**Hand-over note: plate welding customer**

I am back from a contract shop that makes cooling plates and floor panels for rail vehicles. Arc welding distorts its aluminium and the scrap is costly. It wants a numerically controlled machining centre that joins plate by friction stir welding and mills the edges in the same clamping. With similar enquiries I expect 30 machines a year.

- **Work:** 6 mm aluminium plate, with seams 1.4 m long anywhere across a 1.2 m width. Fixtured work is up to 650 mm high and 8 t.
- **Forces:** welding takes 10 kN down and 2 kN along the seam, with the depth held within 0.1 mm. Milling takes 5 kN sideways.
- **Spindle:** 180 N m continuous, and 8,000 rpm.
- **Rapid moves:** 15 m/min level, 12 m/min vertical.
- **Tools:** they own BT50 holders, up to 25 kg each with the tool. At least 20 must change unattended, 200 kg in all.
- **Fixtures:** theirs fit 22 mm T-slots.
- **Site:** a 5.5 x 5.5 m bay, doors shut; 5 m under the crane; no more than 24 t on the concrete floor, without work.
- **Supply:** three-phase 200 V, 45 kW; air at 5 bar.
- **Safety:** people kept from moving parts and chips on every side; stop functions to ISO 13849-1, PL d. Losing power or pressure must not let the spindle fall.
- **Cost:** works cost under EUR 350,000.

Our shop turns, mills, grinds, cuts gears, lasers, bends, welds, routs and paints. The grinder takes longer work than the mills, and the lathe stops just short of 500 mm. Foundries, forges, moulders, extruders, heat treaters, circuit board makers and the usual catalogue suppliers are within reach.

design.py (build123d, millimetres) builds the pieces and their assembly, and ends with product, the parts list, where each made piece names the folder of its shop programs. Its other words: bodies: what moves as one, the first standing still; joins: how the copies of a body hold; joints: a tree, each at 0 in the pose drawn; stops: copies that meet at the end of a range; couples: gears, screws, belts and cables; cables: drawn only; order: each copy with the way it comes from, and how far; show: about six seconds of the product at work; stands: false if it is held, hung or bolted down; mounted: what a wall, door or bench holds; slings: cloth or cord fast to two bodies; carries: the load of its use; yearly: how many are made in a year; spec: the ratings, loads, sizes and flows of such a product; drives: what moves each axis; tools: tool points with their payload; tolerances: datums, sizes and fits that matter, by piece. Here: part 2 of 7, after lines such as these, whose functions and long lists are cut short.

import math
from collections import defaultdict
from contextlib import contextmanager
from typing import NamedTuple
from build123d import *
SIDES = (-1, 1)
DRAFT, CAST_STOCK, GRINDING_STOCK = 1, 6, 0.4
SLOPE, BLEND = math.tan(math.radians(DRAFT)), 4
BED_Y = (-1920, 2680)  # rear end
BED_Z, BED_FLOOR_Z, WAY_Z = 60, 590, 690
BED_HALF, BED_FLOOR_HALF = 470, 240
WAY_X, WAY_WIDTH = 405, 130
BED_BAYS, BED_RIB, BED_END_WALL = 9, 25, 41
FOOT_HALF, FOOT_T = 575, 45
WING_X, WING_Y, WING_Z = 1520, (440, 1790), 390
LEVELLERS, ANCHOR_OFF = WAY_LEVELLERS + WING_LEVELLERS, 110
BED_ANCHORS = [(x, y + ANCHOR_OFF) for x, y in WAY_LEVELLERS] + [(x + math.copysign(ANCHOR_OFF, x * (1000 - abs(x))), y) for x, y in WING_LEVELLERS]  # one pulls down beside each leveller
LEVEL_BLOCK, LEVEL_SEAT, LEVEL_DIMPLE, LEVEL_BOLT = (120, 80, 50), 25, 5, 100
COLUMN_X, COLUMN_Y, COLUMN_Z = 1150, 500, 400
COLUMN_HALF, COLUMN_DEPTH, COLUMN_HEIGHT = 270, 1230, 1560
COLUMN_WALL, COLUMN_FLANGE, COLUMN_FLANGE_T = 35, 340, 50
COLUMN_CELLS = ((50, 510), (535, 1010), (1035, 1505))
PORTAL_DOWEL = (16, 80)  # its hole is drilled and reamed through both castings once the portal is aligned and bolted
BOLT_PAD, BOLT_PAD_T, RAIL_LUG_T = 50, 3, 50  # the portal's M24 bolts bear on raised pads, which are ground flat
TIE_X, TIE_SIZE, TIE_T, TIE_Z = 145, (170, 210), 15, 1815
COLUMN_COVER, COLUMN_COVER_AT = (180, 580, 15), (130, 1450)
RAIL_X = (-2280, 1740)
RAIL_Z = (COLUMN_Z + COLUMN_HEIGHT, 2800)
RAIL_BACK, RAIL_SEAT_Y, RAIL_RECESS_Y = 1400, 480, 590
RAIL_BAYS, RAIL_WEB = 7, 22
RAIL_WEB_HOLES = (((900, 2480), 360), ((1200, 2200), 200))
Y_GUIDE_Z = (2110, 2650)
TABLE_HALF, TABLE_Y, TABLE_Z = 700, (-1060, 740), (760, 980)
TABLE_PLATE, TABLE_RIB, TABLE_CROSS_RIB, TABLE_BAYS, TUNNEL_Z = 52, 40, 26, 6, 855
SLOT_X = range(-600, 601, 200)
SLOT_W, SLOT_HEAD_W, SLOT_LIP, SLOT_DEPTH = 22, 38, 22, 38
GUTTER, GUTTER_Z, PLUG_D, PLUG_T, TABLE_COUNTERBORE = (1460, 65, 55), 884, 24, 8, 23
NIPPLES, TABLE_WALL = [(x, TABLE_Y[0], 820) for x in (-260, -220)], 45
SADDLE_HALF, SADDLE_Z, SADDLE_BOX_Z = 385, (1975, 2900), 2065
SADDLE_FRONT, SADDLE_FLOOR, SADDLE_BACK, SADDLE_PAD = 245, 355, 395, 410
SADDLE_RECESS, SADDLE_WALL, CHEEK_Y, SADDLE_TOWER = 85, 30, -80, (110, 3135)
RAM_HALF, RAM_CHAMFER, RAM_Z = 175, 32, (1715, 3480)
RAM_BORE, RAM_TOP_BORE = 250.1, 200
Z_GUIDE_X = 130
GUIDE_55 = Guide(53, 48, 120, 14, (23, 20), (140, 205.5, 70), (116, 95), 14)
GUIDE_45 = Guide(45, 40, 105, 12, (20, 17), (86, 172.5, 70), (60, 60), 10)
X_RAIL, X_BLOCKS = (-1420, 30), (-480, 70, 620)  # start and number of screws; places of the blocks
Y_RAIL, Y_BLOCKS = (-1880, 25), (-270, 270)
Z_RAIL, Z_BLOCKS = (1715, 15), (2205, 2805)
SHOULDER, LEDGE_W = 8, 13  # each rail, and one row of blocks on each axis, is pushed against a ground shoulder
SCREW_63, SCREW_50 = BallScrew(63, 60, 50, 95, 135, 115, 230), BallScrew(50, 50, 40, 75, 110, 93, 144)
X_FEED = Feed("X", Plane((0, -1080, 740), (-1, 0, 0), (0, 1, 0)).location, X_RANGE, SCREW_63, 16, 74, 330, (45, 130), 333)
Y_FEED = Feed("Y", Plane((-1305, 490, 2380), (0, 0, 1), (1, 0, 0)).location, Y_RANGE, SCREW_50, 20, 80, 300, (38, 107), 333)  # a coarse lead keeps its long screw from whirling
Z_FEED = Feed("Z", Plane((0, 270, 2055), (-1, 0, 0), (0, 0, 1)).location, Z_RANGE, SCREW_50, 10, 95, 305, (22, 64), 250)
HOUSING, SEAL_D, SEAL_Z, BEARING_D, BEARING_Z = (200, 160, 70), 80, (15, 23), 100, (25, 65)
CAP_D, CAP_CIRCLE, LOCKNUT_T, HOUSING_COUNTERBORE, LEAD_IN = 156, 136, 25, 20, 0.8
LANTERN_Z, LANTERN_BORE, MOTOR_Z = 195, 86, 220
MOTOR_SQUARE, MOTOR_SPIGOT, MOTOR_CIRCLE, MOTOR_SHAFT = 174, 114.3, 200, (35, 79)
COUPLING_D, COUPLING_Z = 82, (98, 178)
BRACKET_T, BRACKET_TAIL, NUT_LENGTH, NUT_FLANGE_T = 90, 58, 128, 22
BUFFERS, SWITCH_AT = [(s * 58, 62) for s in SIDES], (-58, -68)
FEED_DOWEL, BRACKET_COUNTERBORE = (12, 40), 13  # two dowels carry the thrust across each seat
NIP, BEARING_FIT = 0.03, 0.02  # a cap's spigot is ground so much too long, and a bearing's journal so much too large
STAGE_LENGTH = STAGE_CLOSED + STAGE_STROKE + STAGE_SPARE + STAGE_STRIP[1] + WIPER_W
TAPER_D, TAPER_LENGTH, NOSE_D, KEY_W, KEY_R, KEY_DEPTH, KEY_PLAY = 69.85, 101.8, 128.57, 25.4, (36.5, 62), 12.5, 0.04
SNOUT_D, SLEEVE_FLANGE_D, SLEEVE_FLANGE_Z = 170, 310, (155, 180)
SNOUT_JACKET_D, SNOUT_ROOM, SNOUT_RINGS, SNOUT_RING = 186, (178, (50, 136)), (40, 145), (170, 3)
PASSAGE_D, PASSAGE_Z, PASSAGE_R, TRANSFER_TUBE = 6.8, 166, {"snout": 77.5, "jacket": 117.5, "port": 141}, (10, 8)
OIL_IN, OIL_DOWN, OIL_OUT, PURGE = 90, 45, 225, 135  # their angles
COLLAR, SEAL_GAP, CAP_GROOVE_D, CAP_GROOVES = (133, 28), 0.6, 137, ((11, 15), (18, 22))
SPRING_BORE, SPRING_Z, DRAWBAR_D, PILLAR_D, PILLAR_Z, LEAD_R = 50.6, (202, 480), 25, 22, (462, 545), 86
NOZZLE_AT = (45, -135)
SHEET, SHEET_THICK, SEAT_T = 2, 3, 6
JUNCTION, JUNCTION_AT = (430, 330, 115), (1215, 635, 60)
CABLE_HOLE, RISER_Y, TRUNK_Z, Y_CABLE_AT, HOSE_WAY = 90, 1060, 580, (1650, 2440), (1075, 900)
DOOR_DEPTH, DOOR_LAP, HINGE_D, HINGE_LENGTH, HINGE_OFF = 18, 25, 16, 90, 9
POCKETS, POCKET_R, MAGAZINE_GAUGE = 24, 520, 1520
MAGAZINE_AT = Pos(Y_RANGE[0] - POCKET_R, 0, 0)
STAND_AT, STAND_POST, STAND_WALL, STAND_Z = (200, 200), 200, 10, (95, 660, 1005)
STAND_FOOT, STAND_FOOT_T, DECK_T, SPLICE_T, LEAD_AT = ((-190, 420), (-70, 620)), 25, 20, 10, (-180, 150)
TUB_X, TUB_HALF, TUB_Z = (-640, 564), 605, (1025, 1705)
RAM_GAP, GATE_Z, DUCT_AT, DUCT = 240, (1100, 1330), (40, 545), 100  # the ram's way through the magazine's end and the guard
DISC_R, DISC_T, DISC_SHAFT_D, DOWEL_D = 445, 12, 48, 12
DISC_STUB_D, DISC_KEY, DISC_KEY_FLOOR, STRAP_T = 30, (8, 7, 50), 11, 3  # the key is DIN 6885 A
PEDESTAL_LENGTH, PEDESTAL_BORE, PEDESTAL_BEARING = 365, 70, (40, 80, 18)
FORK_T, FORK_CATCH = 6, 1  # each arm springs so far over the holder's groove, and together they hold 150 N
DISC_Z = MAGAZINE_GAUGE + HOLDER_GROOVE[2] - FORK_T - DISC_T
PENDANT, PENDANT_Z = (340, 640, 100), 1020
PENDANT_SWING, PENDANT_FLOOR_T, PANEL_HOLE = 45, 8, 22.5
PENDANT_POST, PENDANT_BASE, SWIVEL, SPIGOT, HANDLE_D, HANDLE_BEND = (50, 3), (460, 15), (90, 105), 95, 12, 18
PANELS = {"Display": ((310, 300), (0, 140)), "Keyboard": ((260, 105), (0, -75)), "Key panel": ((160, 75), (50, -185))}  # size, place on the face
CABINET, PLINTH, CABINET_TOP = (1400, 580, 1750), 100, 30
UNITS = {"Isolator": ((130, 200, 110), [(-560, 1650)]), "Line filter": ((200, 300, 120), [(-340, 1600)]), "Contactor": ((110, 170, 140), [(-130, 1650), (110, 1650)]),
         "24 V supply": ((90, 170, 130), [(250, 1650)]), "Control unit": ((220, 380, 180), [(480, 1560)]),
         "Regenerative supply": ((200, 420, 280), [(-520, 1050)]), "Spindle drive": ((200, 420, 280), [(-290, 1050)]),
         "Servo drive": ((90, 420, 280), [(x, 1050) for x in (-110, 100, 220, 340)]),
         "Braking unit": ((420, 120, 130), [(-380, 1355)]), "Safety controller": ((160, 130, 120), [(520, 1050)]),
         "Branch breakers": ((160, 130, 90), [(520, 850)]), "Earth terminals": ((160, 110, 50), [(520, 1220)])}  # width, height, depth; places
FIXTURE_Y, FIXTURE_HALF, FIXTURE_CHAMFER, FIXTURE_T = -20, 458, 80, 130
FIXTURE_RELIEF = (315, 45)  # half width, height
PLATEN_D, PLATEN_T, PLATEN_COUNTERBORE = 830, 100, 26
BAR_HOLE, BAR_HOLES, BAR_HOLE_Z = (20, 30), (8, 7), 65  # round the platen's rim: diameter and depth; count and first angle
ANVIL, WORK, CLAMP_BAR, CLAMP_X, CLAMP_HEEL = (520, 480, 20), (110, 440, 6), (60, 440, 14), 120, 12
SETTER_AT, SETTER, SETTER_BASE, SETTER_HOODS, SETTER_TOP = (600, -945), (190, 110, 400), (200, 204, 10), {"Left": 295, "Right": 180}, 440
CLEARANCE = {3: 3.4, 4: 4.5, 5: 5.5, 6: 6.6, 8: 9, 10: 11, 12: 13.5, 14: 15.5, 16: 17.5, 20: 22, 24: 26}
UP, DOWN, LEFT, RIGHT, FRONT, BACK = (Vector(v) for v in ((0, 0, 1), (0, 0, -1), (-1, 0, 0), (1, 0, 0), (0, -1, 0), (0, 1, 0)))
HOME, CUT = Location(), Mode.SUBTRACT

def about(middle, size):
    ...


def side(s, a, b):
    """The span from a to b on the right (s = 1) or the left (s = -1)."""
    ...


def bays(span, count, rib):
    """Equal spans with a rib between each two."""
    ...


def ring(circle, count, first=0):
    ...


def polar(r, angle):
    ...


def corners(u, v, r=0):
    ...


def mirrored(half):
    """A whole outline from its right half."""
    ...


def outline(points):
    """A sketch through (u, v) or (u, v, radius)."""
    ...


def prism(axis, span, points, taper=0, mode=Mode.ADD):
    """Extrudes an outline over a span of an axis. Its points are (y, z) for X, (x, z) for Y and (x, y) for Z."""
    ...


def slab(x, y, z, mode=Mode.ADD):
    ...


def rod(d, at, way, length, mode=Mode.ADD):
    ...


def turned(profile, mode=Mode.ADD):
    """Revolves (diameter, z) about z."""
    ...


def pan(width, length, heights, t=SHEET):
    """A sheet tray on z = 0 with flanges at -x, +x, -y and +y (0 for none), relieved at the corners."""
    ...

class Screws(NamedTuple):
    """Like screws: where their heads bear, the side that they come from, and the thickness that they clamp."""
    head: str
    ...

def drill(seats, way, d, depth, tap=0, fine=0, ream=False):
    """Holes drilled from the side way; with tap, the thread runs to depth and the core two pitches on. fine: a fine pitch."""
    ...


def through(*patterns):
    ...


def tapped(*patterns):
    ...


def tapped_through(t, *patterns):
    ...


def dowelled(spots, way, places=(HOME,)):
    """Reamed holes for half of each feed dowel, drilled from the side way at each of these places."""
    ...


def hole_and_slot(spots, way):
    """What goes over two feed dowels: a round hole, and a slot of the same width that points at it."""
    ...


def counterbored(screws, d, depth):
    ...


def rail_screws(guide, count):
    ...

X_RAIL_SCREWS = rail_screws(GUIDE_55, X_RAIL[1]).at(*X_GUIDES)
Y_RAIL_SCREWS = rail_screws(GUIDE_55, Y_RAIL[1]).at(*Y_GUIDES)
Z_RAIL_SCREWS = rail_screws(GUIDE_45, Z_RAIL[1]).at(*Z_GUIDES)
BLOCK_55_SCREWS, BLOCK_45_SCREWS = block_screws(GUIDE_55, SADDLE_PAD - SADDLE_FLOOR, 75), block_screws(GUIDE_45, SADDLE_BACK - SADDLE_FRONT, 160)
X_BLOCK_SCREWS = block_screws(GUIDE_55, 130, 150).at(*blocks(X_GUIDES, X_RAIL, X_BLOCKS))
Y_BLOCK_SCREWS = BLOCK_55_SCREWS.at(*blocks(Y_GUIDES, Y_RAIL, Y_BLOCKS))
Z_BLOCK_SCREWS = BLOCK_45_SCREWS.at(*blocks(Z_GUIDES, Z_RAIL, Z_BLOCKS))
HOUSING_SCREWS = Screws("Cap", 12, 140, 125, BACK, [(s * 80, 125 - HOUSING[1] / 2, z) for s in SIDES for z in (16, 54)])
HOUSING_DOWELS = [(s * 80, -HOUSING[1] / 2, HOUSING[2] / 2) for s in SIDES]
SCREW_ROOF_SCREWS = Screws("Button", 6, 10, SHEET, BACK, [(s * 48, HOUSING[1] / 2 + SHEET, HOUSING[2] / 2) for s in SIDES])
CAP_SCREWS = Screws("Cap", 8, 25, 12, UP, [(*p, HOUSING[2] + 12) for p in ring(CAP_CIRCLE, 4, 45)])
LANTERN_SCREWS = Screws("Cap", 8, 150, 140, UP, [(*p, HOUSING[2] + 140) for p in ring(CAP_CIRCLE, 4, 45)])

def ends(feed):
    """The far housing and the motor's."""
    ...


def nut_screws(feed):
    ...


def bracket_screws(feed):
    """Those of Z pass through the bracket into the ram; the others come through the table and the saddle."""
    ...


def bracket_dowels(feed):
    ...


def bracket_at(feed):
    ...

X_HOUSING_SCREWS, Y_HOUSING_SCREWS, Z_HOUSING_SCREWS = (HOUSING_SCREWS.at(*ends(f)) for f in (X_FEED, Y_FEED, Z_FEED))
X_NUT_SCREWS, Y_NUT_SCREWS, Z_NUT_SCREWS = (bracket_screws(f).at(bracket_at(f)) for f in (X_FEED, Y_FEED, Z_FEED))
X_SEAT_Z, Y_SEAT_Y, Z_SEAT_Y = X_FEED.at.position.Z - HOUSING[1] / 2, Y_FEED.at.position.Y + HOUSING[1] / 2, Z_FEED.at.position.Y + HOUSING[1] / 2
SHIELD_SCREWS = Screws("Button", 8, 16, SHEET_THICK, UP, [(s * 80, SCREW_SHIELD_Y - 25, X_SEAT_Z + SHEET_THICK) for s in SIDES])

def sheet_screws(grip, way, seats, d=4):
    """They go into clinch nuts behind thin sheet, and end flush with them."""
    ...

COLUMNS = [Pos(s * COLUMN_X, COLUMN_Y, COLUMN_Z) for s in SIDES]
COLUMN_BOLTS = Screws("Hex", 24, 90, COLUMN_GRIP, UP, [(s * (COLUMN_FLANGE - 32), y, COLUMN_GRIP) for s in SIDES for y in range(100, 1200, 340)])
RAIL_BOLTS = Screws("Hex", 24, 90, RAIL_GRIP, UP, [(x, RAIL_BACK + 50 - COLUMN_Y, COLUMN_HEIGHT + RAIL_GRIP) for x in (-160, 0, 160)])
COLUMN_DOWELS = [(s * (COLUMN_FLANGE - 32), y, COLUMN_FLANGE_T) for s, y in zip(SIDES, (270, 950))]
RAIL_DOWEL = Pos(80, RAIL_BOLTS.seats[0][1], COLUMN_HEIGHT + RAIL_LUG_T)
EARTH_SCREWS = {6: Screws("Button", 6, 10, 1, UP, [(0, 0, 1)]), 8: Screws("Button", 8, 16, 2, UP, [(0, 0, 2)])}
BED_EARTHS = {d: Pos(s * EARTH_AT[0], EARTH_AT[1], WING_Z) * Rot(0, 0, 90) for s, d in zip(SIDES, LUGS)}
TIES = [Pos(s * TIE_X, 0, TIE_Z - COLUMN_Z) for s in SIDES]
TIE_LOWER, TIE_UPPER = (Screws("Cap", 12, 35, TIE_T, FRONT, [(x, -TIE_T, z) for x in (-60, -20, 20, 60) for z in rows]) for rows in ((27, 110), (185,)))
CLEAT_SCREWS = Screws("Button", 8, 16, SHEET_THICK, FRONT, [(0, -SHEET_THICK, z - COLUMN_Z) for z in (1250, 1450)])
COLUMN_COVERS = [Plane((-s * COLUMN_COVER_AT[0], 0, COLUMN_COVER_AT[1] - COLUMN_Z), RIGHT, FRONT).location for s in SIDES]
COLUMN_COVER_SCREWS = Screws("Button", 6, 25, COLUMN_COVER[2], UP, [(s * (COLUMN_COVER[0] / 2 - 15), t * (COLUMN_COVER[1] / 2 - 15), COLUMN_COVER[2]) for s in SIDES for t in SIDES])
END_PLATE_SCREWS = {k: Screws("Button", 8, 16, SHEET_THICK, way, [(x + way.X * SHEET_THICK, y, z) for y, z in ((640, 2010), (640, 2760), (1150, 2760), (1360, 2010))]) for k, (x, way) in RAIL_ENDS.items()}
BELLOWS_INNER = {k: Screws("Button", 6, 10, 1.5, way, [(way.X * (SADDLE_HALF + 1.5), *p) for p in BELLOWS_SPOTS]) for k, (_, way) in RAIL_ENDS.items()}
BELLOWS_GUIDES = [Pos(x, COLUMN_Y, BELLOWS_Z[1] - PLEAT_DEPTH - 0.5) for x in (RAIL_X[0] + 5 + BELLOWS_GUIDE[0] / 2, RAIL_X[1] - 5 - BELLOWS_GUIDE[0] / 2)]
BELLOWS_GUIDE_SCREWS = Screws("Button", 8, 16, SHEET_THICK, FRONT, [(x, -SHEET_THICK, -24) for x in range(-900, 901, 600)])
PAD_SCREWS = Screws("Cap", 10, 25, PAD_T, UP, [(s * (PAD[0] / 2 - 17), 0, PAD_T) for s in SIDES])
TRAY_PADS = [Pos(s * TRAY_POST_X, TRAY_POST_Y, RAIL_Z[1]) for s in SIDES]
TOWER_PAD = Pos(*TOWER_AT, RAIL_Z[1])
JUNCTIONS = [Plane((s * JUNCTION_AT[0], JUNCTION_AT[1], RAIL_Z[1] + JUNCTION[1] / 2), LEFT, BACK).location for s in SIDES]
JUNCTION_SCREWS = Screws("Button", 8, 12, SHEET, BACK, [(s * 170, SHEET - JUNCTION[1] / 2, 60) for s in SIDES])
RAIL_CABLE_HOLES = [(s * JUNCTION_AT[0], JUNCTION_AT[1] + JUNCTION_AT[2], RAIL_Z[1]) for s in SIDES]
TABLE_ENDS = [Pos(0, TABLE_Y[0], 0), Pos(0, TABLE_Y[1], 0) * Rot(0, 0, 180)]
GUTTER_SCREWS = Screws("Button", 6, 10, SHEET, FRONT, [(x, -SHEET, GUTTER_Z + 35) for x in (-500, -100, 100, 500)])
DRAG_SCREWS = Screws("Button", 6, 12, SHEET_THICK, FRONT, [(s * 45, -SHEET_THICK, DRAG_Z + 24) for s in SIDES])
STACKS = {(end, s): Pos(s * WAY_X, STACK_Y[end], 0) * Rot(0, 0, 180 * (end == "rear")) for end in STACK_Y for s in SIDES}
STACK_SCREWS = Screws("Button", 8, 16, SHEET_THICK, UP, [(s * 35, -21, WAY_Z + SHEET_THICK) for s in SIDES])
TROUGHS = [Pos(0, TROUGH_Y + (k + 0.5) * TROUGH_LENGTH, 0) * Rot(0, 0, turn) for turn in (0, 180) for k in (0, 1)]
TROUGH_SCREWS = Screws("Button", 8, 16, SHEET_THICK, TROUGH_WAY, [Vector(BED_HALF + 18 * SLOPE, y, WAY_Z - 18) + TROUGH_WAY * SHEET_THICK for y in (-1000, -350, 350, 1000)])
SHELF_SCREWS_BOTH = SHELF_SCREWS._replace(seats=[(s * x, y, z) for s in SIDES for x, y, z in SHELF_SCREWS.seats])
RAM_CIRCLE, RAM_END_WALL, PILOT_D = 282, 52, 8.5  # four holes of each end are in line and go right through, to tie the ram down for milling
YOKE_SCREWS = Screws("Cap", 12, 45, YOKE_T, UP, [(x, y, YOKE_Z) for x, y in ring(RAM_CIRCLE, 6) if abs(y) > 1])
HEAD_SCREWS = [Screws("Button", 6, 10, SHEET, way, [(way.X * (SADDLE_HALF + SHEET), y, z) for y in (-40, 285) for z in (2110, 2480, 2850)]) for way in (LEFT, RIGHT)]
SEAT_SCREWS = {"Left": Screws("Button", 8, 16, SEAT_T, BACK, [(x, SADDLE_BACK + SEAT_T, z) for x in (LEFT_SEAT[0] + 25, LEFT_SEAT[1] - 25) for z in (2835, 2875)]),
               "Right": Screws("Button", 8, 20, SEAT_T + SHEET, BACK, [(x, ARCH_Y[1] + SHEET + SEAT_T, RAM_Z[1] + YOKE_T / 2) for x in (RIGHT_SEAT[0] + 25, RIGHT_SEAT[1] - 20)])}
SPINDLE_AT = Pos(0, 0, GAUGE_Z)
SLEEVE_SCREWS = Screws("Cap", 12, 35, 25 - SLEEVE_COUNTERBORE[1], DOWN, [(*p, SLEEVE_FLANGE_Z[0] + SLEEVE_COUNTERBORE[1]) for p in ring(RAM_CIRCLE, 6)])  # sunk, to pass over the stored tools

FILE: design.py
PICKUP_SCREWS = Screws("Cap", 4, 16, 12, UP, [(68, t * 12, PILLAR_Z[0] + 12) for t in SIDES])
KEY_SCREWS = Screws("Cap", 8, 25, 13, DOWN, [(s * sum(KEY_R) / 2, 0, -0.5) for s in SIDES])
SPIGOT_Z, PURGE_Z = 188, sum(CAP_GROOVES[1]) / 2
FLANGE_PORTS, OIL_INLET, OIL_CROSSING = [polar(PASSAGE_R["port"], a) for a in (OIL_OUT, PURGE)], polar(PASSAGE_R["jacket"], OIL_IN), polar(PASSAGE_R["jacket"], OIL_DOWN)
RIM_PLUGS = [Plane((*polar(SLEEVE_FLANGE_D / 2, a), PASSAGE_Z), z_dir=polar(1, a)) for a in (OIL_DOWN, OIL_OUT, PURGE)]
TOP_PLUGS = [Plane((*polar(PASSAGE_R["snout"], a), SPIGOT_Z)) for a in (OIL_DOWN, OIL_OUT, PURGE)]
CAP_PLUG = Plane((*polar(SNOUT_JACKET_D / 2, PURGE), PURGE_Z), z_dir=polar(1, PURGE))

# Magazine
STAND_TOP = STAND_Z[2] + DECK_T
SPLICES = [Pos(*STAND_AT, STAND_Z[1]) * Rot(0, 0, turn) for turn in (0, 180)]
SPLICE_LOWER, SPLICE_UPPER = (Screws("Hex", 10, 20, SPLICE_T, FRONT, [(x, -STAND_POST / 2 - SPLICE_T, z) for x in (-63, -21, 21, 63)]) for z in (-28, 28))
GEARMOTOR_SCREWS = Screws("Cap", 10, 50, 15 + DECK_T, DOWN, [(*p, STAND_Z[2] - 15) for p in ring(136, 4, 45)])
TUB_SCREWS = Screws("Button", 8, 12, SHEET, UP, [(x, y, TUB_Z[0] + SHEET) for x in (-260, 380) for y in (-260, 380)])
ROOF_SCREWS = sheet_screws(SHEET, UP, [(x, t * (TUB_HALF - 16), TUB_Z[1] + SHEET) for x in (-600, -220, 200, 520) for t in SIDES])
DISC_SCREWS = Screws("Cap", 10, 25, DISC_T, UP, [(*p, DISC_Z + DISC_T) for p in ring(120, 6)])
HUB_Z = STAND_TOP + PEDESTAL_LENGTH
FORKS = [Rot(0, 0, 360 * k / POCKETS) * Pos(POCKET_R, 0, DISC_Z + DISC_T) for k in range(POCKETS)]
FORK_SCREWS = Screws("Cap", 8, 20, FORK_T + STRAP_T, UP, [(x, 0, FORK_T + STRAP_T) for x in (-130, -95)])
STAND_GAUGE = (STAND_AT[0], STAND_AT[1] - STAND_POST / 2, 400)
REGULATOR_AT = Plane((STAND_AT[0], STAND_AT[1] + STAND_POST / 2, STAND_GAUGE[2]), LEFT, BACK).location
REGULATOR_SCREWS = Screws("Cap", 6, 16, 6, UP, [(s * 42, 0, 6) for s in SIDES])
STAND_EARTH = REGULATOR_AT * Pos(-60, -220) * Rot(0, 0, -90)

# Pendant: the face's z points at the operator
FACE = Plane((0, -PENDANT[2] / 2, PENDANT_Z + PENDANT[1] / 2), RIGHT, FRONT).location
PENDANT_FLOOR = PENDANT_Z + SHEET + PENDANT_FLOOR_T
SWIVEL_SCREWS = Screws("Cap", 6, 20, SHEET + PENDANT_FLOOR_T, UP, [(*p, PENDANT_FLOOR) for p in ring(70, 4, 45)])
PENDANT_ANCHORS = ring(PENDANT_BASE[0] - 70, 4, 45)
PENDANT_BACK_SCREWS = [sheet_screws(SHEET, way, [(way.X * PENDANT[0] / 2, t * 240, 12 - PENDANT[2]) for t in SIDES]).at(FACE) for way in (LEFT, RIGHT)]
HANDWHEEL_AT = Plane((PENDANT[0] / 2, -10, PENDANT_Z + 250), BACK, RIGHT).location
HANDWHEEL_SCREWS = sheet_screws(4, UP, [(0, t * 82, 4) for t in SIDES])
SIDE_HANDLE = [(-PENDANT[0] / 2 - out, -20, PENDANT_Z + z) for out, z in ((0, 65), (60, 65), (60, 605), (0, 605))]
LOW_HANDLE = mirrored([(155, -30, PENDANT_Z), (155, -30, PENDANT_Z - 60), (155, -90, PENDANT_Z - 60)])


def unit_screws(size, d=4):
    """A panel or cabinet unit's four screws, through a flange 4 thick."""
    return sheet_screws(4, UP, [(s * (size[0] / 2 - 12), t * (size[1] / 2 - 7), 4) for s in SIDES for t in SIDES], d)


PANEL_SCREWS = {name: unit_screws(size).at(FACE * Pos(*middle)) for name, (size, middle) in PANELS.items()}

# Cabinet: the mounting plate's z points at the doors
BACKPLANE = Plane((0, -25, 0), RIGHT, FRONT).location
CABINET_EARTH = Pos(300, 1330)
UNIT_SCREWS = {name: unit_screws(size, 6).at(*[BACKPLANE * Pos(*p) for p in spots]) for name, (size, spots) in UNITS.items()}
ISOLATOR_HANDLE = Plane((UNITS["Isolator"][1][0][0], -CABINET[1] - DOOR_DEPTH, UNITS["Isolator"][1][0][1]), RIGHT, FRONT).location
CABINET_ANCHORS = [(s * 620, y) for s in SIDES for y in (-500, -160)]
HOSE_AT = Plane((-CABINET[0] / 2, -480, PLINTH + 80), z_dir=LEFT)
ROOF_HOLE = (-580, -80), (-510, -370)  # under the cooler
COOLER_SCREWS = Screws("Button", 6, 12, 4, UP, [(s * 330 - 330, -440 + t * 90, PLINTH + CABINET[2] + 4) for s in SIDES for t in SIDES], SHEET_THICK)

# On the table
FIXTURE_AT = Pos(0, FIXTURE_Y, TABLE_Z[1])
PLATEN_AT = FIXTURE_AT * Pos(0, 0, FIXTURE_T)
ANVIL_AT = PLATEN_AT * Pos(0, 0, PLATEN_T)
ANVIL_BOLTS = Screws("Cap", 20, 50, ANVIL[2], UP, [(s * 230, 0, ANVIL[2]) for s in SIDES])
FIXTURE_BOLTS = Screws("Cap", 20, 160, FIXTURE_T, UP, [(s * 400, t * 300, FIXTURE_T) for s in SIDES for t in SIDES])
PLATEN_SCREWS = Screws("Cap", 16, 100, 75, UP, [(*p, 75) for p in ring(700, 4, 45)])
CLAMP_SCREWS = Screws("Cap", 12, 35, CLAMP_BAR[2] + WORK[2], UP, [(0, y, CLAMP_BAR[2] + WORK[2]) for y in (-180, 0, 180)])
CLAMPS = [Rot(0, 0, turn) * Pos(CLAMP_X, 0, ANVIL[2]) for turn in (0, 180)]
SETTERS = {"Left": Pos(-SETTER_AT[0], SETTER_AT[1], TABLE_Z[1]), "Right": Pos(*SETTER_AT, TABLE_Z[1])}
SETTER_BOLTS = Screws("Cap", 20, 40, SETTER_BASE[2], UP, [(0, y, SETTER_BASE[2]) for y in (-28, 125)])
LASER_SCREWS = Screws("Cap", 6, 20, 12, UP, [(s * 48, 50, SETTER_BASE[2] + 12) for s in SIDES])
HOOD_SCREWS = [sheet_screws(SHEET, way, [(way.X * (SETTER[0] / 2 + SHEET), y, 290) for y in (30, 85)]) for way in (LEFT, RIGHT)]
BEAM_AT = (50, 350)

# ---------------------------------------------------------------- castings
# Each ..._casting gives the piece before it is drilled; stock lies on the faces that are machined.


def cell(axis, span, points, r=12):
    """A cored room or a pocket with all its corners rounded."""
    with BuildPart() as room:
        prism(axis, span, points)
        fillet(room.edges(), r)
    return room.part


def pocket(x, y, z, taper=1.5):
    """A pocket that is drawn from the sand: it narrows from its mouth at z[0] to its rounded floor."""
    with BuildPart() as room:
        prism("Z", z, corners(x, y, 20), taper)
        fillet(room.faces().sort_by_distance((sum(x) / 2, sum(y) / 2, z[1]))[0].edges(), 8)
    return room.part


def seat(axis, span, u, v):
    """A raised pad that is machined flat."""
    prism(axis, span, corners(u, v, 8), 3)


def bolt_pads(casting, screws, stock):
    """No cutter here reaches them, so they have only what a wheel takes"""
    for x, y, z in screws.seats:
        seat("Z", (z - BOLT_PAD_T, z + min(stock, GRINDING_STOCK)), about(x, BOLT_PAD), about(y, BOLT_PAD))
    fillet([edge for edge in inside_corners(casting.part) if any((edge @ 0.5 - Vector(p)).length < 0.7 * BOLT_PAD for p in screws.seats)], BLEND / 2)


def ledge(axis, floor, way, u, v, stock):
    """A shoulder beside a guide's seat, which looks the way 1 or -1 along the axis. As cast it has draft."""
    prism(axis, (floor + way * stock, floor + way * SHOULDER), corners(u, v), DRAFT * bool(stock))


def rebate(axis, floor, way, u, v, stock):
    """Steps a pad down to a guide block's seat, and so leaves a shoulder. As cast it has draft."""
    prism(axis, (floor + way * stock, floor + way * (SHOULDER + 1)), corners(u, v), -DRAFT * bool(stock), CUT)


def inside_corners(part, least=0):
    """A casting's sharp hollow edges, of at least this length."""
    beside = defaultdict(list)
    for face in part.faces():
        for edge in face.edges():
            beside[edge].append(face.normal_at(edge @ 0.5))
    return [edge for edge, normals in beside.items() if len(normals) == 2 and edge.length > least and normals[0].cross(normals[1]).dot(edge % 0.5) < -0.3]


def housing_spans(feed, axis):
    """Where a feed's two housings lie along an axis of the machine."""
    return [sorted(getattr((at * Pos(0, 0, z)).position, axis) for z in (-12, HOUSING[2] + 12)) for at in ends(feed)]


X_RAIL_Y, Y_RAIL_X, Z_RAIL_Z = ((rail[0], rail[0] + rail[1] * guide.pitch) for rail, guide in ((X_RAIL, GUIDE_55), (Y_RAIL, GUIDE_55), (Z_RAIL, GUIDE_45)))
X_DATUM, Y_DATUMS, Z_DATUM = WAY_X - GUIDE_55.width / 2, [z - GUIDE_55.width / 2 for z in Y_GUIDE_Z], Z_GUIDE_X - GUIDE_45.width / 2  # the rails' shoulders
TABLE_DATUM, SADDLE_DATUMS = WAY_X + GUIDE_55.block[0] / 2, (Y_GUIDE_Z[1] + GUIDE_55.block[0] / 2, Z_GUIDE_X + GUIDE_45.block[0] / 2)  # the blocks' shoulders
BED_CELLS = bays((BED_Y[0] + BED_END_WALL, BED_Y[1] - BED_END_WALL), BED_BAYS, BED_RIB)
WING_CELLS = [(side(s, *x), y) for s in SIDES for x in bays((BED_HALF + 40, WING_X - 35), 2, BED_RIB) for y in bays((WING_Y[0] + 35, WING_Y[1] - 35), 3, BED_RIB)]
BED_WINDOWS = [(about(x, w), about(sum(y) / 2, 300)) for y in BED_CELLS for x, w in ((0, 330), (-355, 100), (355, 100))] + [(about(sum(x) / 2, 300), about(sum(y) / 2, 240)) for x, y in WING_CELLS]


def bed_casting(stock=0, cored=True):
    half, floor = BED_HALF + (WAY_Z - BED_Z) * SLOPE, BED_Z + BED_RIB
    with BuildPart() as bed:
        prism("Z", (BED_Z, WAY_Z + stock), corners((-half, half), (BED_Y[0] - 12, BED_Y[1] + 12), 25), DRAFT)
        prism("Y", (BED_Y[0] - 20, BED_Y[1] + 20), mirrored([(BED_FLOOR_HALF, BED_FLOOR_Z, 20), (WAY_X - WAY_WIDTH / 2 + 5, WAY_Z + 5)]), mode=CUT)
        prism("Z", (BED_Z, WING_Z), corners((-WING_X, WING_X), WING_Y, 25), DRAFT)  # the columns' wings
        prism("Z", (BED_Z, BED_Z + FOOT_T), corners((-FOOT_HALF, FOOT_HALF), (BED_Y[0] + 60, BED_Y[1] - 30), 25), 2)
        prism("Z", (BED_Z, BED_Z + FOOT_T), corners((60 - WING_X, WING_X - 60), (WING_Y[0] - 90, WING_Y[1] + 90), 25), 2)
        for s in SIDES:
            seat("Z", (WING_Z, COLUMN_Z + stock), about(s * COLUMN_X, 2 * COLUMN_FLANGE + 10), (COLUMN_Y - 5, COLUMN_Y + COLUMN_DEPTH + 5))
            for y0, y1 in housing_spans(X_FEED, "Y"):
                seat("Z", (BED_FLOOR_Z, X_SEAT_Z + stock), about(s * 80, 56), (y0 - 90 * (y0 < 0), y1))
        fillet(inside_corners(bed.part), BLEND)
        for s in SIDES:
            ledge("Z", WAY_Z, 1, side(s, X_DATUM - LEDGE_W, X_DATUM + stock), X_RAIL_Y, stock)
        if cored:
            y = about(0, BED_CELLS[0][1] - BED_CELLS[0][0])
            middle = cell("Y", y, corners((-245, 245), (floor, BED_FLOOR_Z - 28)))
            under_way = cell("Y", y, [(270, floor), (half - 30, floor), (BED_HALF - 30, WAY_Z - 52), (335, WAY_Z - 52), (270, BED_FLOOR_Z - 17)])
            add([Pos(0, sum(span) / 2) * room for span in BED_CELLS for room in (middle, under_way, Rot(0, 0, 180) * under_way)], mode=CUT)
            add([cell("Z", (floor, WING_Z - 40), corners(x, y)) for x, y in WING_CELLS], mode=CUT)
            extrude([Plane.XY.offset(BED_Z) * outline(corners(x, y, 25)).face() for x, y in BED_WINDOWS], BED_RIB + 15, dir=UP, mode=CUT)
    return bed.part


def make_bed():
    with BuildPart() as bed:
        add(bed_casting())
        tapped(X_RAIL_SCREWS, X_HOUSING_SCREWS, SHIELD_SCREWS, COLUMN_BOLTS.at(*COLUMNS), *[STACK_SCREWS.at(at) for at in STACKS.values()], *[TROUGH_SCREWS.at(at) for at in TROUGHS], *[EARTH_SCREWS[d].at(at) for d, at in BED_EARTHS.items()])
        drill([(at * Pos(x, y)).position for at in COLUMNS for x, y, _ in COLUMN_DOWELS], UP, PORTAL_DOWEL[0], 58, ream=True)
        dowelled(HOUSING_DOWELS, BACK, ends(X_FEED))
        drill([(*p, BED_Z + FOOT_T) for p in BED_ANCHORS], UP, CLEARANCE[24], FOOT_T + 0.5)
        drill([(*p, BED_Z + FOOT_T) for p in LEVELLERS], UP, 24, FOOT_T + 6, tap=True)
    return bed.part


def column_outline(z, wall=0):
    """The column's section at a height: its front is upright, its sides and back lean in."""
    lean = z * SLOPE + wall
    return (lean - COLUMN_HALF, COLUMN_HALF - lean), (wall, COLUMN_DEPTH - lean)


COLUMN_OPENING = (about(0, 240), about(560, 620))


def column_casting(stock=0, cored=True):
    top, grown = COLUMN_HEIGHT + stock, stock * SLOPE
    with BuildPart() as column:
        prism("Z", (-stock, top), corners(about(0, 2 * (COLUMN_HALF + grown)), (-60, COLUMN_DEPTH + grown), 20), DRAFT)
        prism("Z", (-stock, COLUMN_FLANGE_T), corners(about(0, 2 * (COLUMN_FLANGE + grown)), (-70, COLUMN_DEPTH + 2 * BLEND + grown), 20), DRAFT)
        fillet(inside_corners(column.part), BLEND)
        bolt_pads(column, COLUMN_BOLTS, stock)
        slab(about(0, 800), (-100, 0), (-10, top + 10), CUT)
        if cored:
            add([cell("Z", z, corners(*column_outline(z[1], COLUMN_WALL - 4))) for z in COLUMN_CELLS], mode=CUT)
            prism("Z", (-10, top + 10), corners(*COLUMN_OPENING, 60), mode=CUT)
    return column.part


def make_column():
    with BuildPart() as column:
        add(column_casting())
        through(COLUMN_BOLTS)
        tapped_through(COLUMN_HEIGHT - COLUMN_CELLS[-1][1], RAIL_BOLTS)
        tapped(TIE_LOWER.at(*TIES), CLEAT_SCREWS, COLUMN_COVER_SCREWS.at(*COLUMN_COVERS))  # the same on both halves: one column fits both sides
        drill(COLUMN_DOWELS, UP, PORTAL_DOWEL[0], COLUMN_FLANGE_T + 2, ream=True)
        drill([RAIL_DOWEL.position - UP * RAIL_LUG_T], UP, PORTAL_DOWEL[0], COLUMN_HEIGHT - COLUMN_CELLS[-1][1] + 8, ream=True)
        drill([(0, COLUMN_DEPTH, TRUNK_Z - COLUMN_Z)], BACK, CABLE_HOLE, 50)  # cable way
    return column.part


def make_column_cover():
    with BuildPart() as cover:
        add(Pos(0, 0, COLUMN_COVER[2]) * Rot(180, 0, 0) * pan(*COLUMN_COVER))
        through(COLUMN_COVER_SCREWS)
    return cover.part


RAIL_UNDER, RAIL_ROOMS = RAIL_Z[0] + 10, bays((RAIL_X[0] + 25, RAIL_X[1] - 25), RAIL_BAYS, RAIL_WEB)
RAIL_SECTION = [(COLUMN_Y, RAIL_UNDER), (RAIL_BACK, RAIL_UNDER), (RAIL_BACK - 10, 2560, 30), (1190, RAIL_Z[1], 30), (COLUMN_Y, RAIL_Z[1])]
RAIL_ROOM = [(538, 1997), (1372, 1997), (1363, 2550), (1177, 2773), (538, 2773), (538, 2530), (622, 2530), (622, 2230), (538, 2230)]


def crossrail_casting(stock=0, cored=True):
    screw_z, pads = Y_FEED.at.position.Z, (Y_RAIL_X[0] - 20, Y_RAIL_X[1] + 20)
    with BuildPart() as rail:
        prism("X", RAIL_X, RAIL_SECTION)
        prism("X", RAIL_X, corners((COLUMN_Y - 20, RAIL_RECESS_Y), about(screw_z, 236), 12), mode=CUT)
        for z in Y_GUIDE_Z:
            slab(pads, (RAIL_SEAT_Y - stock, COLUMN_Y), about(z, GUIDE_55.width + 2 * LEDGE_W))
        fillet(inside_corners(rail.part), BLEND)
        for z in Y_DATUMS:
            ledge("Y", RAIL_SEAT_Y, -1, pads, (z - LEDGE_W, z + stock), stock)
        for x in housing_spans(Y_FEED, "X"):
            slab(x, (Y_SEAT_Y - stock, RAIL_RECESS_Y), about(screw_z, HOUSING[0] + 6))
        for s in SIDES:
            foot = about(s * COLUMN_X, 480)
            prism("Z", (RAIL_UNDER, RAIL_Z[0] + RAIL_LUG_T), corners(foot, (RAIL_BACK - 60, RAIL_BACK + 95), 20), 2)
            seat("Z", (RAIL_UNDER, RAIL_Z[0] - stock), foot, (COLUMN_Y, RAIL_BACK + 95))
        bolt_pads(rail, RAIL_BOLTS.at(*COLUMNS), stock)
        if cored:
            span = about(0, RAIL_ROOMS[0][1] - RAIL_ROOMS[0][0])
            with BuildPart() as room:
                prism("X", span, RAIL_ROOM)
                for y, z in ((about(820, 20), (2690, 2780)), (about(930, 20), (1990, 2080)), ((1285, 1380), about(2350, 20))):
                    prism("X", span, corners(y, z), mode=CUT)  # short ribs
                fillet(room.edges(), 2 * BLEND)
            add([Pos(sum(x) / 2, 0) * room.part for x in RAIL_ROOMS], mode=CUT)
            for middle, d in RAIL_WEB_HOLES:
                rod(d, (RAIL_X[0], *middle), RIGHT, RAIL_X[1] - RAIL_X[0], CUT)
    return rail.part


def make_crossrail():
    with BuildPart() as rail:
        add(crossrail_casting())
        through(RAIL_BOLTS.at(*COLUMNS))
        drill([(at * RAIL_DOWEL).position for at in COLUMNS], UP, PORTAL_DOWEL[0], RAIL_LUG_T + 2, ream=True)
        dowelled(HOUSING_DOWELS, BACK, ends(Y_FEED))
        tapped(Y_RAIL_SCREWS, Y_HOUSING_SCREWS, TIE_UPPER.at(*TIES).at(*COLUMNS), *END_PLATE_SCREWS.values(), JUNCTION_SCREWS.at(*JUNCTIONS),
               BELLOWS_GUIDE_SCREWS.at(*BELLOWS_GUIDES), PAD_SCREWS.at(*TRAY_PADS, TOWER_PAD))
        drill([*RAIL_CABLE_HOLES, (*HOSE_WAY, RAIL_Z[1])], UP, CABLE_HOLE, 30)  # cable ways; the hoses have their own, outside the junction box
        drill([(s * JUNCTION_AT[0], RISER_Y, RAIL_Z[0]) for s in SIDES], DOWN, CABLE_HOLE, 42)
        drill([(MAGAZINE_AT.position.X + DUCT_AT[0], DUCT_AT[1] + 25, RAIL_UNDER)], DOWN, 50, 32)
        drill([(Y_CABLE_AT[0], RAIL_RECESS_Y, Y_CABLE_AT[1])], FRONT, 70, 36)
    return rail.part


TABLE_BOTTOM, TABLE_NUT_Z = TABLE_Z[0] + 10, X_FEED.at.position.Z + X_FEED.reach
BEAM_X = [WAY_X + s * GUIDE_55.holes[0] / 2 for s in SIDES]  # a rib under each row of block screws

def table_casting(stock=0):
    top, ceiling, wall = TABLE_Z[1] + stock, TABLE_Z[1] - TABLE_PLATE, TABLE_RIB / 2
    lanes = [(-158, 158), *[side(s, *x) for s in SIDES for x in ((195, BEAM_X[0] - wall), (BEAM_X[0] + wall, BEAM_X[1] - wall), (BEAM_X[1] + wall, TABLE_HALF - TABLE_WALL))]]
    nut_y, lean = bracket_at(X_FEED).position.Y + BRACKET_T / 2, 4 / (TABLE_Z[1] - TABLE_BOTTOM)
    with BuildPart() as table:
        prism("Y", TABLE_Y, mirrored([(TABLE_HALF - 4, TABLE_BOTTOM, 10), (TABLE_HALF + stock * lean, top)]))
        add([pocket(x, y, (TABLE_BOTTOM, ceiling)) for x in lanes for y in bays((TABLE_Y[0] + TABLE_WALL, TABLE_Y[1] - TABLE_WALL), TABLE_BAYS, TABLE_CROSS_RIB)], mode=CUT)
        prism("Y", TABLE_Y, mirrored([(146, TABLE_BOTTOM), (143, TUNNEL_Z, 10)]), mode=CUT)
        for s in SIDES:
            prism("Z", (TABLE_BOTTOM, TUNNEL_Z), corners(about(s * WAY_X, 240), (TABLE_Y[0] - 30, TABLE_Y[0] + STAGE_LENGTH + 12), 5), 1.5, CUT)
        fillet(inside_corners(table.part), BLEND - 1)
        for s in SIDES:
            seat("Z", (ceiling, TABLE_NUT_Z - stock), about(s * (SCREW_63.bracket / 2 - 15), 56), about(nut_y, 130))
        for y in X_BLOCKS:
            for x in (-BEAM_X[1], -BEAM_X[0], BEAM_X[0]):
                seat("Z", (TABLE_BOTTOM, TABLE_Z[0] - stock), about(x, TABLE_RIB - 2), about(y, 170))
            seat("Z", (TABLE_BOTTOM, TABLE_Z[0] - SHOULDER), about(BEAM_X[1], TABLE_RIB - 1), about(y, 170))  # the right-hand blocks bear on its shoulder
            rebate("Z", TABLE_Z[0], -1, (BEAM_X[1] - wall, TABLE_DATUM - stock), about(y, 172), stock)
    return table.part


def t_slot(axis, span, middle, top):
    prism(axis, span, [(middle + u, top - v) for u, v in mirrored([(SLOT_HEAD_W / 2, SLOT_DEPTH), (SLOT_HEAD_W / 2, SLOT_LIP), (SLOT_W / 2, SLOT_LIP), (SLOT_W / 2, -1)])], mode=CUT)


def make_table():
    with BuildPart() as table:
        add(table_casting())
        for x in SLOT_X:
            t_slot("Y", TABLE_Y, x, TABLE_Z[1])
        for screws in (X_BLOCK_SCREWS, X_NUT_SCREWS):
            counterbored(screws, TABLE_COUNTERBORE, 120)
            with Locations(*[(p.X, p.Y, TABLE_Z[1]) for p in screws.seats]):
                Cylinder(PLUG_D / 2, 2 * PLUG_T, mode=CUT)
        dowelled(bracket_dowels(X_FEED), FRONT, [bracket_at(X_FEED)])
        drill(NIPPLES, FRONT, 8, TABLE_WALL + 3, tap=True, fine=1)
        for at in TABLE_ENDS:
            tapped(GUTTER_SCREWS.at(at), DRAG_SCREWS.at(*[at * Pos(s * WAY_X, 0, 0) for s in SIDES]))
    return table.part


SADDLE_ROOM = ((SADDLE_RECESS + SADDLE_WALL, SADDLE_HALF - SADDLE_WALL), (SADDLE_FRONT + 35, SADDLE_FLOOR))
SADDLE_NECK_Z, SADDLE_HOOK = SADDLE_Z[1] - 6, 55


def saddle_casting(stock=0, cored=True):
    box, front, (y_datum, z_datum) = (SADDLE_BOX_Z, SADDLE_Z[1] + min(stock, GRINDING_STOCK)), SADDLE_FRONT + 5, SADDLE_DATUMS  # the shelves' seats are only ground
    with BuildPart() as saddle:
        prism("Y", (SADDLE_FLOOR, SADDLE_BACK), mirrored([(SADDLE_HALF, SADDLE_Z[0]), (SADDLE_HALF, box[1]), (RAM_HALF, box[1]), (RAM_HALF, SADDLE_NECK_Z), (SADDLE_TOWER[0], SADDLE_NECK_Z, 20), (*SADDLE_TOWER, 15)]))
        for s in SIDES:  # the guide box and its cheek
            prism("Z", box, [(s * x, *rest) for x, *rest in ((SADDLE_RECESS - 2, SADDLE_FLOOR), (SADDLE_RECESS, front), (SADDLE_HALF - 36, front, 10),
                                                             (SADDLE_HALF - 28, CHEEK_Y, 5), (SADDLE_HALF, CHEEK_Y), (SADDLE_HALF, SADDLE_FLOOR))])
        slab(about(0, 2 * RAM_HALF), (SADDLE_FRONT, SADDLE_FLOOR), (SADDLE_NECK_Z, box[1]), CUT)  # only the shelves' seats stand to full height
        fillet(inside_corners(saddle.part, 500), BLEND)
        for z in Z_BLOCKS:  # the right-hand blocks bear on a shoulder
            seat("Y", (front, SADDLE_FRONT - stock), side(-1, SADDLE_RECESS + 1, z_datum + 5), about(z, 140))
            seat("Y", (front, SADDLE_FRONT - SHOULDER), (SADDLE_RECESS + 1, z_datum + 2 * LEDGE_W), about(z, 140))
            rebate("Y", SADDLE_FRONT, -1, (SADDLE_RECESS, z_datum - stock), about(z, 142), stock)
        for x in Y_BLOCKS:  # the head hangs on the upper blocks by a shoulder
            seat("Y", (SADDLE_BACK, SADDLE_PAD + stock), about(x, 150), about(Y_GUIDE_Z[0], 150))
            seat("Y", (SADDLE_BACK, SADDLE_PAD + SHOULDER), about(x, 150), (Y_GUIDE_Z[1] - 75, y_datum + SADDLE_HOOK))
            rebate("Y", SADDLE_PAD, 1, about(x, 152), (Y_GUIDE_Z[1] - 76, y_datum - stock), stock)
        seat("Y", (SADDLE_BACK, SADDLE_PAD + stock), about(bracket_at(Y_FEED).position.X + BRACKET_T / 2, 100), about(Y_FEED.at.position.Z, 156))
        for z in housing_spans(Z_FEED, "Z"):
            seat("Y", (SADDLE_FLOOR, Z_SEAT_Y - stock), about(0, HOUSING[0] + 6), (z[0] + 6, z[1] - 6))
        if cored:
            for s in SIDES:
                prism("Z", box, corners(side(s, *SADDLE_ROOM[0]), SADDLE_ROOM[1], 8), mode=CUT)
                for z in Z_BLOCKS:  # the guide blocks' outer screws clamp through these posts
                    prism("Y", (front, SADDLE_FLOOR), corners(about(s * (Z_GUIDE_X + GUIDE_45.holes[0] / 2), 32), about(z, 100), 12))
    return saddle.part


def make_saddle():
    with BuildPart() as saddle:
        add(saddle_casting())
        for screws in (Y_BLOCK_SCREWS, Y_NUT_SCREWS):  # holes in the front wall let the driver in
            drill([(p.X, SADDLE_FRONT + 5, p.Z) for p in screws.seats if p.Z > SADDLE_BOX_Z], FRONT, 26, 32)
        drill([(p.X, SADDLE_BACK, p.Z) for p in Z_NUT_SCREWS.seats], BACK, 24, 41)
        through(Y_BLOCK_SCREWS, Y_NUT_SCREWS, Z_BLOCK_SCREWS)
        dowelled(bracket_dowels(Y_FEED), FRONT, [bracket_at(Y_FEED)])
        dowelled(HOUSING_DOWELS, BACK, ends(Z_FEED))
        tapped(Z_HOUSING_SCREWS, SHELF_SCREWS_BOTH, SEAT_SCREWS["Left"], *HEAD_SCREWS, *BELLOWS_INNER.values())
    return saddle.part


RAM_BACK = RAM_HALF - 5


def ram_casting(stock=0, cored=True):
    front, pads, half = RAM_HALF - (RAM_BACK + RAM_HALF - RAM_CHAMFER) * SLOPE, (RAM_Z[0] - stock, Z_RAIL_Z[1]), GUIDE_45.width / 2 + LEDGE_W + 1
    with BuildPart() as ram:
        prism("Z", (RAM_Z[0] - stock, RAM_Z[1] + stock), mirrored([(front - RAM_CHAMFER, -RAM_HALF, 10), (front, RAM_CHAMFER - RAM_HALF, 10), (RAM_HALF, RAM_BACK)]))
        for s in SIDES:
            prism("Z", pads, [(s * Z_GUIDE_X + u, v) for u, v in mirrored([(half + 1, RAM_BACK), (half - stock / (RAM_HALF - RAM_BACK), RAM_HALF + stock)])])
        seat("Y", (RAM_BACK, RAM_HALF + stock), about(0, SCREW_50.bracket + 8), about(bracket_at(Z_FEED).position.Z + BRACKET_T / 2, BRACKET_T + 8))
        fillet(inside_corners(ram.part), BLEND)
        for s in SIDES:
            ledge("Y", RAM_HALF, 1, side(s, Z_DATUM - LEDGE_W, Z_DATUM + stock), pads, stock)
        if cored:
            add(cell("Z", (RAM_Z[0] + 45, RAM_Z[1] - 40), corners((-138, 138), (-143, 133)), 25), mode=CUT)
            rod(RAM_BORE - 2 * stock, (0, 0, RAM_Z[0] - 10), UP, 90, CUT)
            rod(RAM_TOP_BORE, (0, 0, RAM_Z[1] + 10), DOWN, 90, CUT)
    return ram.part


def make_ram():
    with BuildPart() as ram:
        add(ram_casting())
        tapped(Z_RAIL_SCREWS, Z_NUT_SCREWS, SLEEVE_SCREWS.at(SPINDLE_AT), YOKE_SCREWS)
        for z, way in zip(RAM_Z, (DOWN, UP)):
            drill([(x, y, z) for x, y, _ in YOKE_SCREWS.seats], way, PILOT_D, RAM_END_WALL + 3)
        dowelled(bracket_dowels(Z_FEED), FRONT, [bracket_at(Z_FEED)])
        drill([(*NOZZLE_AT, RAM_Z[0])], DOWN, 12, 72)  # for the nozzle's air hose
        drill([(*p, RAM_Z[0]) for p in FLANGE_PORTS], DOWN, 16, 72)  # for the hoses of the spindle's oil and purge air
    return ram.part


def octagon(half, corner, r):
    return mirrored([(half - corner, -half, r), (half, corner - half, r), (half, half - corner, r), (half - corner, half, r)])


def fixture_casting(stock=0):
    ceiling = FIXTURE_T - 45
    with BuildPart() as base:
        prism("Z", (FIXTURE_T + stock, -stock), octagon(FIXTURE_HALF + stock * SLOPE, FIXTURE_CHAMFER, 30), DRAFT)
        prism("Z", (-stock, ceiling), octagon(FIXTURE_HALF - 35 + 2 * stock * SLOPE, FIXTURE_CHAMFER - 15, 20), 2, CUT)
        for at in (-150, 150):
            prism("Z", (ceiling, 20), corners(about(at, 34), about(0, 2 * FIXTURE_HALF - 40)), 2)
            prism("Z", (ceiling, 25), corners(about(0, 2 * FIXTURE_HALF - 40), about(at, 34)), 2)
        for x, y, _ in FIXTURE_BOLTS.seats:
            prism("Z", (ceiling, -stock), corners(about(x + math.copysign(6, x), 66), about(y, 56), 20), 2)
        fillet(inside_corners(base.part), BLEND - 1)
        prism("Y", about(0, 2 * FIXTURE_HALF + 10), mirrored([(FIXTURE_RELIEF[0] + 2, -10), (*FIXTURE_RELIEF, 10)]), mode=CUT)
    return base.part


def make_fixture_base():
    with BuildPart() as base:
        add(fixture_casting())
        through(FIXTURE_BOLTS)
        tapped(PLATEN_SCREWS.at(Pos(0, 0, FIXTURE_T)))
    return base.part


def platen_casting(stock=0):
    with BuildPart() as platen:
        turned([(0, PLATEN_T + stock), (PLATEN_D + 4 * stock / PLATEN_T, PLATEN_T + stock), (PLATEN_D - 4 - 4 * stock / PLATEN_T, -stock), (PLATEN_D - 90 + 6 * stock / 35, -stock), (PLATEN_D - 96, 35), (PLATEN_D - 112, 43), (0, 43)])
        with BuildPart(mode=Mode.PRIVATE) as rib:
            prism("Z", (44, -stock), corners(about(0, PLATEN_D - 50), about(0, 44)), 2)
        add([Rot(0, 0, turn) * rib.part for turn in (45, -45)])
        fillet(inside_corners(platen.part), BLEND)
    return platen.part


def make_platen():
    with BuildPart() as platen:
        add(platen_casting())
        for axis in "XY":
            t_slot(axis, about(0, PLATEN_D), 0, PLATEN_T)
        counterbored(PLATEN_SCREWS, PLATEN_COUNTERBORE, PLATEN_T)
        for p in ring(PLATEN_D, *BAR_HOLES):
            drill([(*p, BAR_HOLE_Z)], Vector(p).normalized(), *BAR_HOLE)
    return platen.part


def make_levelling_block():
    with BuildPart() as block:
        slab(about(0, LEVEL_BLOCK[0]), about(0, LEVEL_BLOCK[1]), (0, LEVEL_BLOCK[2]))
        rod(LEVEL_SEAT, (0, 0, LEVEL_BLOCK[2]), DOWN, LEVEL_DIMPLE, CUT)
    return block.part


def make_tie_plate():
    with BuildPart() as plate:
        prism("Y", (-TIE_T, 0), corners(about(0, TIE_SIZE[0]), (0, TIE_SIZE[1]), 8))
        through(TIE_LOWER, TIE_UPPER)
    return plate.part


# ---------------------------------------------------------------- guides and feed drives


def rail_section(guide, play=0):
    w, h = guide.width / 2 + play, guide.height + play
    return mirrored([(w - 1, 0), (w, 1), (w, 0.35 * h), (w - 6, 0.35 * h + 6), (w - 6, h - 16), (w, h - 10), (w, h - 5), (w - 5, h)])


def make_rail(guide, count):
    with BuildPart() as rail:
        prism("Z", (0, count * guide.pitch), rail_section(guide))
        counterbored(rail_screws(guide, count), guide.bore[0], guide.bore[1] + 1)
    return rail.part


def make_block(guide):
    (width, length, height), body = guide.block, min(guide.block[0], 100) / 2
    with BuildPart() as block:
        prism("Z", about(0, 0.75 * length), mirrored([(body, 10), (body, height - 32), (width / 2 + 0.01, height - 26), (width / 2 + 0.01, height - 1), (width / 2 - 1, height)]))
        slab((2 - body, body - 2), (11, height - 3), about(0, length))  # end caps with their wipers
        prism("Z", about(0, length + 2), rail_section(guide, 0.05), mode=CUT)
        tapped(BLOCK_55_SCREWS if guide is GUIDE_55 else BLOCK_45_SCREWS)
    return block.part


def make_ball_screw(feed):
    """Its helical ball track is left plain"""
    s, nut_end, shaft_end = feed.screw, BEARING_Z[1] + LOCKNUT_T + 2, feed.span + sum(COUPLING_Z) / 2 - 3
    journal = [(s.d, -5), (s.land, -4), (s.land, BEARING_Z[0]), (s.journal, BEARING_Z[0]), (s.journal, nut_end - 1), (s.journal - 2, nut_end)]
    with BuildPart() as screw:
        turned([(0, -nut_end), *[(d, -z) for d, z in journal[::-1]], *[(d, feed.span + z) for d, z in journal],
                (MOTOR_SHAFT[0], feed.span + nut_end), (MOTOR_SHAFT[0], shaft_end - 1), (MOTOR_SHAFT[0] - 2, shaft_end), (0, shaft_end)])
    return screw.part


def make_ball_nut(feed):
    s, start = feed.screw, BRACKET_T - NUT_LENGTH
    with BuildPart() as nut:
        turned([(s.d + 0.1, start), (s.nut - 2, start), (s.nut - 0.04, start + 1), (s.nut - 0.04, BRACKET_T), (s.flange, BRACKET_T), (s.flange, BRACKET_T + NUT_FLANGE_T), (s.d + 0.1, BRACKET_T + NUT_FLANGE_T)])
        through(nut_screws(feed))
    return nut.part


def bracket_outline(feed):
    return mirrored([(feed.screw.bracket / 2, -BRACKET_TAIL), (feed.screw.bracket / 2, feed.reach)])


def make_nut_bracket(feed):
    with BuildPart() as bracket:
        prism("Z", (0, BRACKET_T), bracket_outline(feed))
        rod(feed.screw.nut, (0, 0, 0), UP, BRACKET_T, CUT)
        chamfer(bracket.edges().filter_by(GeomType.CIRCLE).sort_by(Axis.Z)[-1], LEAD_IN)
        tapped(nut_screws(feed))
        if feed is Z_FEED:  # sunk, so that the heads pass the limit switches
            counterbored(bracket_screws(feed), HOUSING_COUNTERBORE, BRACKET_COUNTERBORE)
        else:
            tapped(bracket_screws(feed))
        hole_and_slot(bracket_dowels(feed), BACK)
    return bracket.part


def make_bearing_housing():
    with BuildPart() as housing:
        slab(about(0, HOUSING[0]), about(0, HOUSING[1]), (0, HOUSING[2]))
        turned([(0, 0), (SEAL_D, 0), (SEAL_D, BEARING_Z[0]), (BEARING_D, BEARING_Z[0]), (BEARING_D, HOUSING[2] - LEAD_IN), (BEARING_D + 2 * LEAD_IN, HOUSING[2]), (0, HOUSING[2])], CUT)
        counterbored(HOUSING_SCREWS, HOUSING_COUNTERBORE, 40)
        tapped(CAP_SCREWS, SCREW_ROOF_SCREWS)
        hole_and_slot(HOUSING_DOWELS, FRONT)
        drill([(*p, 0) for p in BUFFERS], DOWN, 8, 16, tap=True)
        drill([(*SWITCH_AT, HOUSING[2])], UP, 10.2, 35)
        drill([(*SWITCH_AT, 0)], DOWN, 12, 34, tap=True, fine=1)
    return housing.part


CAP_TIP = BEARING_Z[1] - NIP
CAP_SPIGOT = [(BEARING_D - 1, CAP_TIP), (BEARING_D - 0.05, CAP_TIP + 0.5), (BEARING_D - 0.05, HOUSING[2]), (CAP_D - 1, HOUSING[2]), (CAP_D, HOUSING[2] + 0.5)]
CAP_PROFILE = [(LANTERN_BORE, CAP_TIP), *CAP_SPIGOT, (CAP_D, HOUSING[2] + 11.5), (CAP_D - 1, HOUSING[2] + 12), (104, HOUSING[2] + 12), (104, 101), (100, 103), (0, 103), (0, 96), (LANTERN_BORE, 96)]
LANTERN_PROFILE = [(LANTERN_BORE, CAP_TIP), *CAP_SPIGOT, (CAP_D, LANTERN_Z - 0.5), (CAP_D - 1, LANTERN_Z), (MOTOR_SPIGOT - 0.05, LANTERN_Z),
                   (MOTOR_SPIGOT - 0.05, LANTERN_Z + 4.5), (MOTOR_SPIGOT - 1, LANTERN_Z + 5), (LANTERN_BORE, LANTERN_Z + 5)]


def make_bearing_cap():
    with BuildPart() as cap:
        turned(CAP_PROFILE)
        through(CAP_SCREWS)
    return cap.part


def make_coupling_housing():
    with BuildPart() as housing:
        turned(LANTERN_PROFILE)
        for way, z in ((UP, LANTERN_Z), (DOWN, HOUSING[2])):
            drill([(x, y, z) for x, y, _ in LANTERN_SCREWS.seats], way, CLEARANCE[8], (LANTERN_Z - HOUSING[2] + 1) / 2)
        for way in (BACK, RIGHT):  # to reach the coupling's clamp screws
            drill([way * CAP_D / 2 + UP * z for z in (COUPLING_Z[0] + 14, COUPLING_Z[1] - 14)], way, 24, 42)
    return housing.part
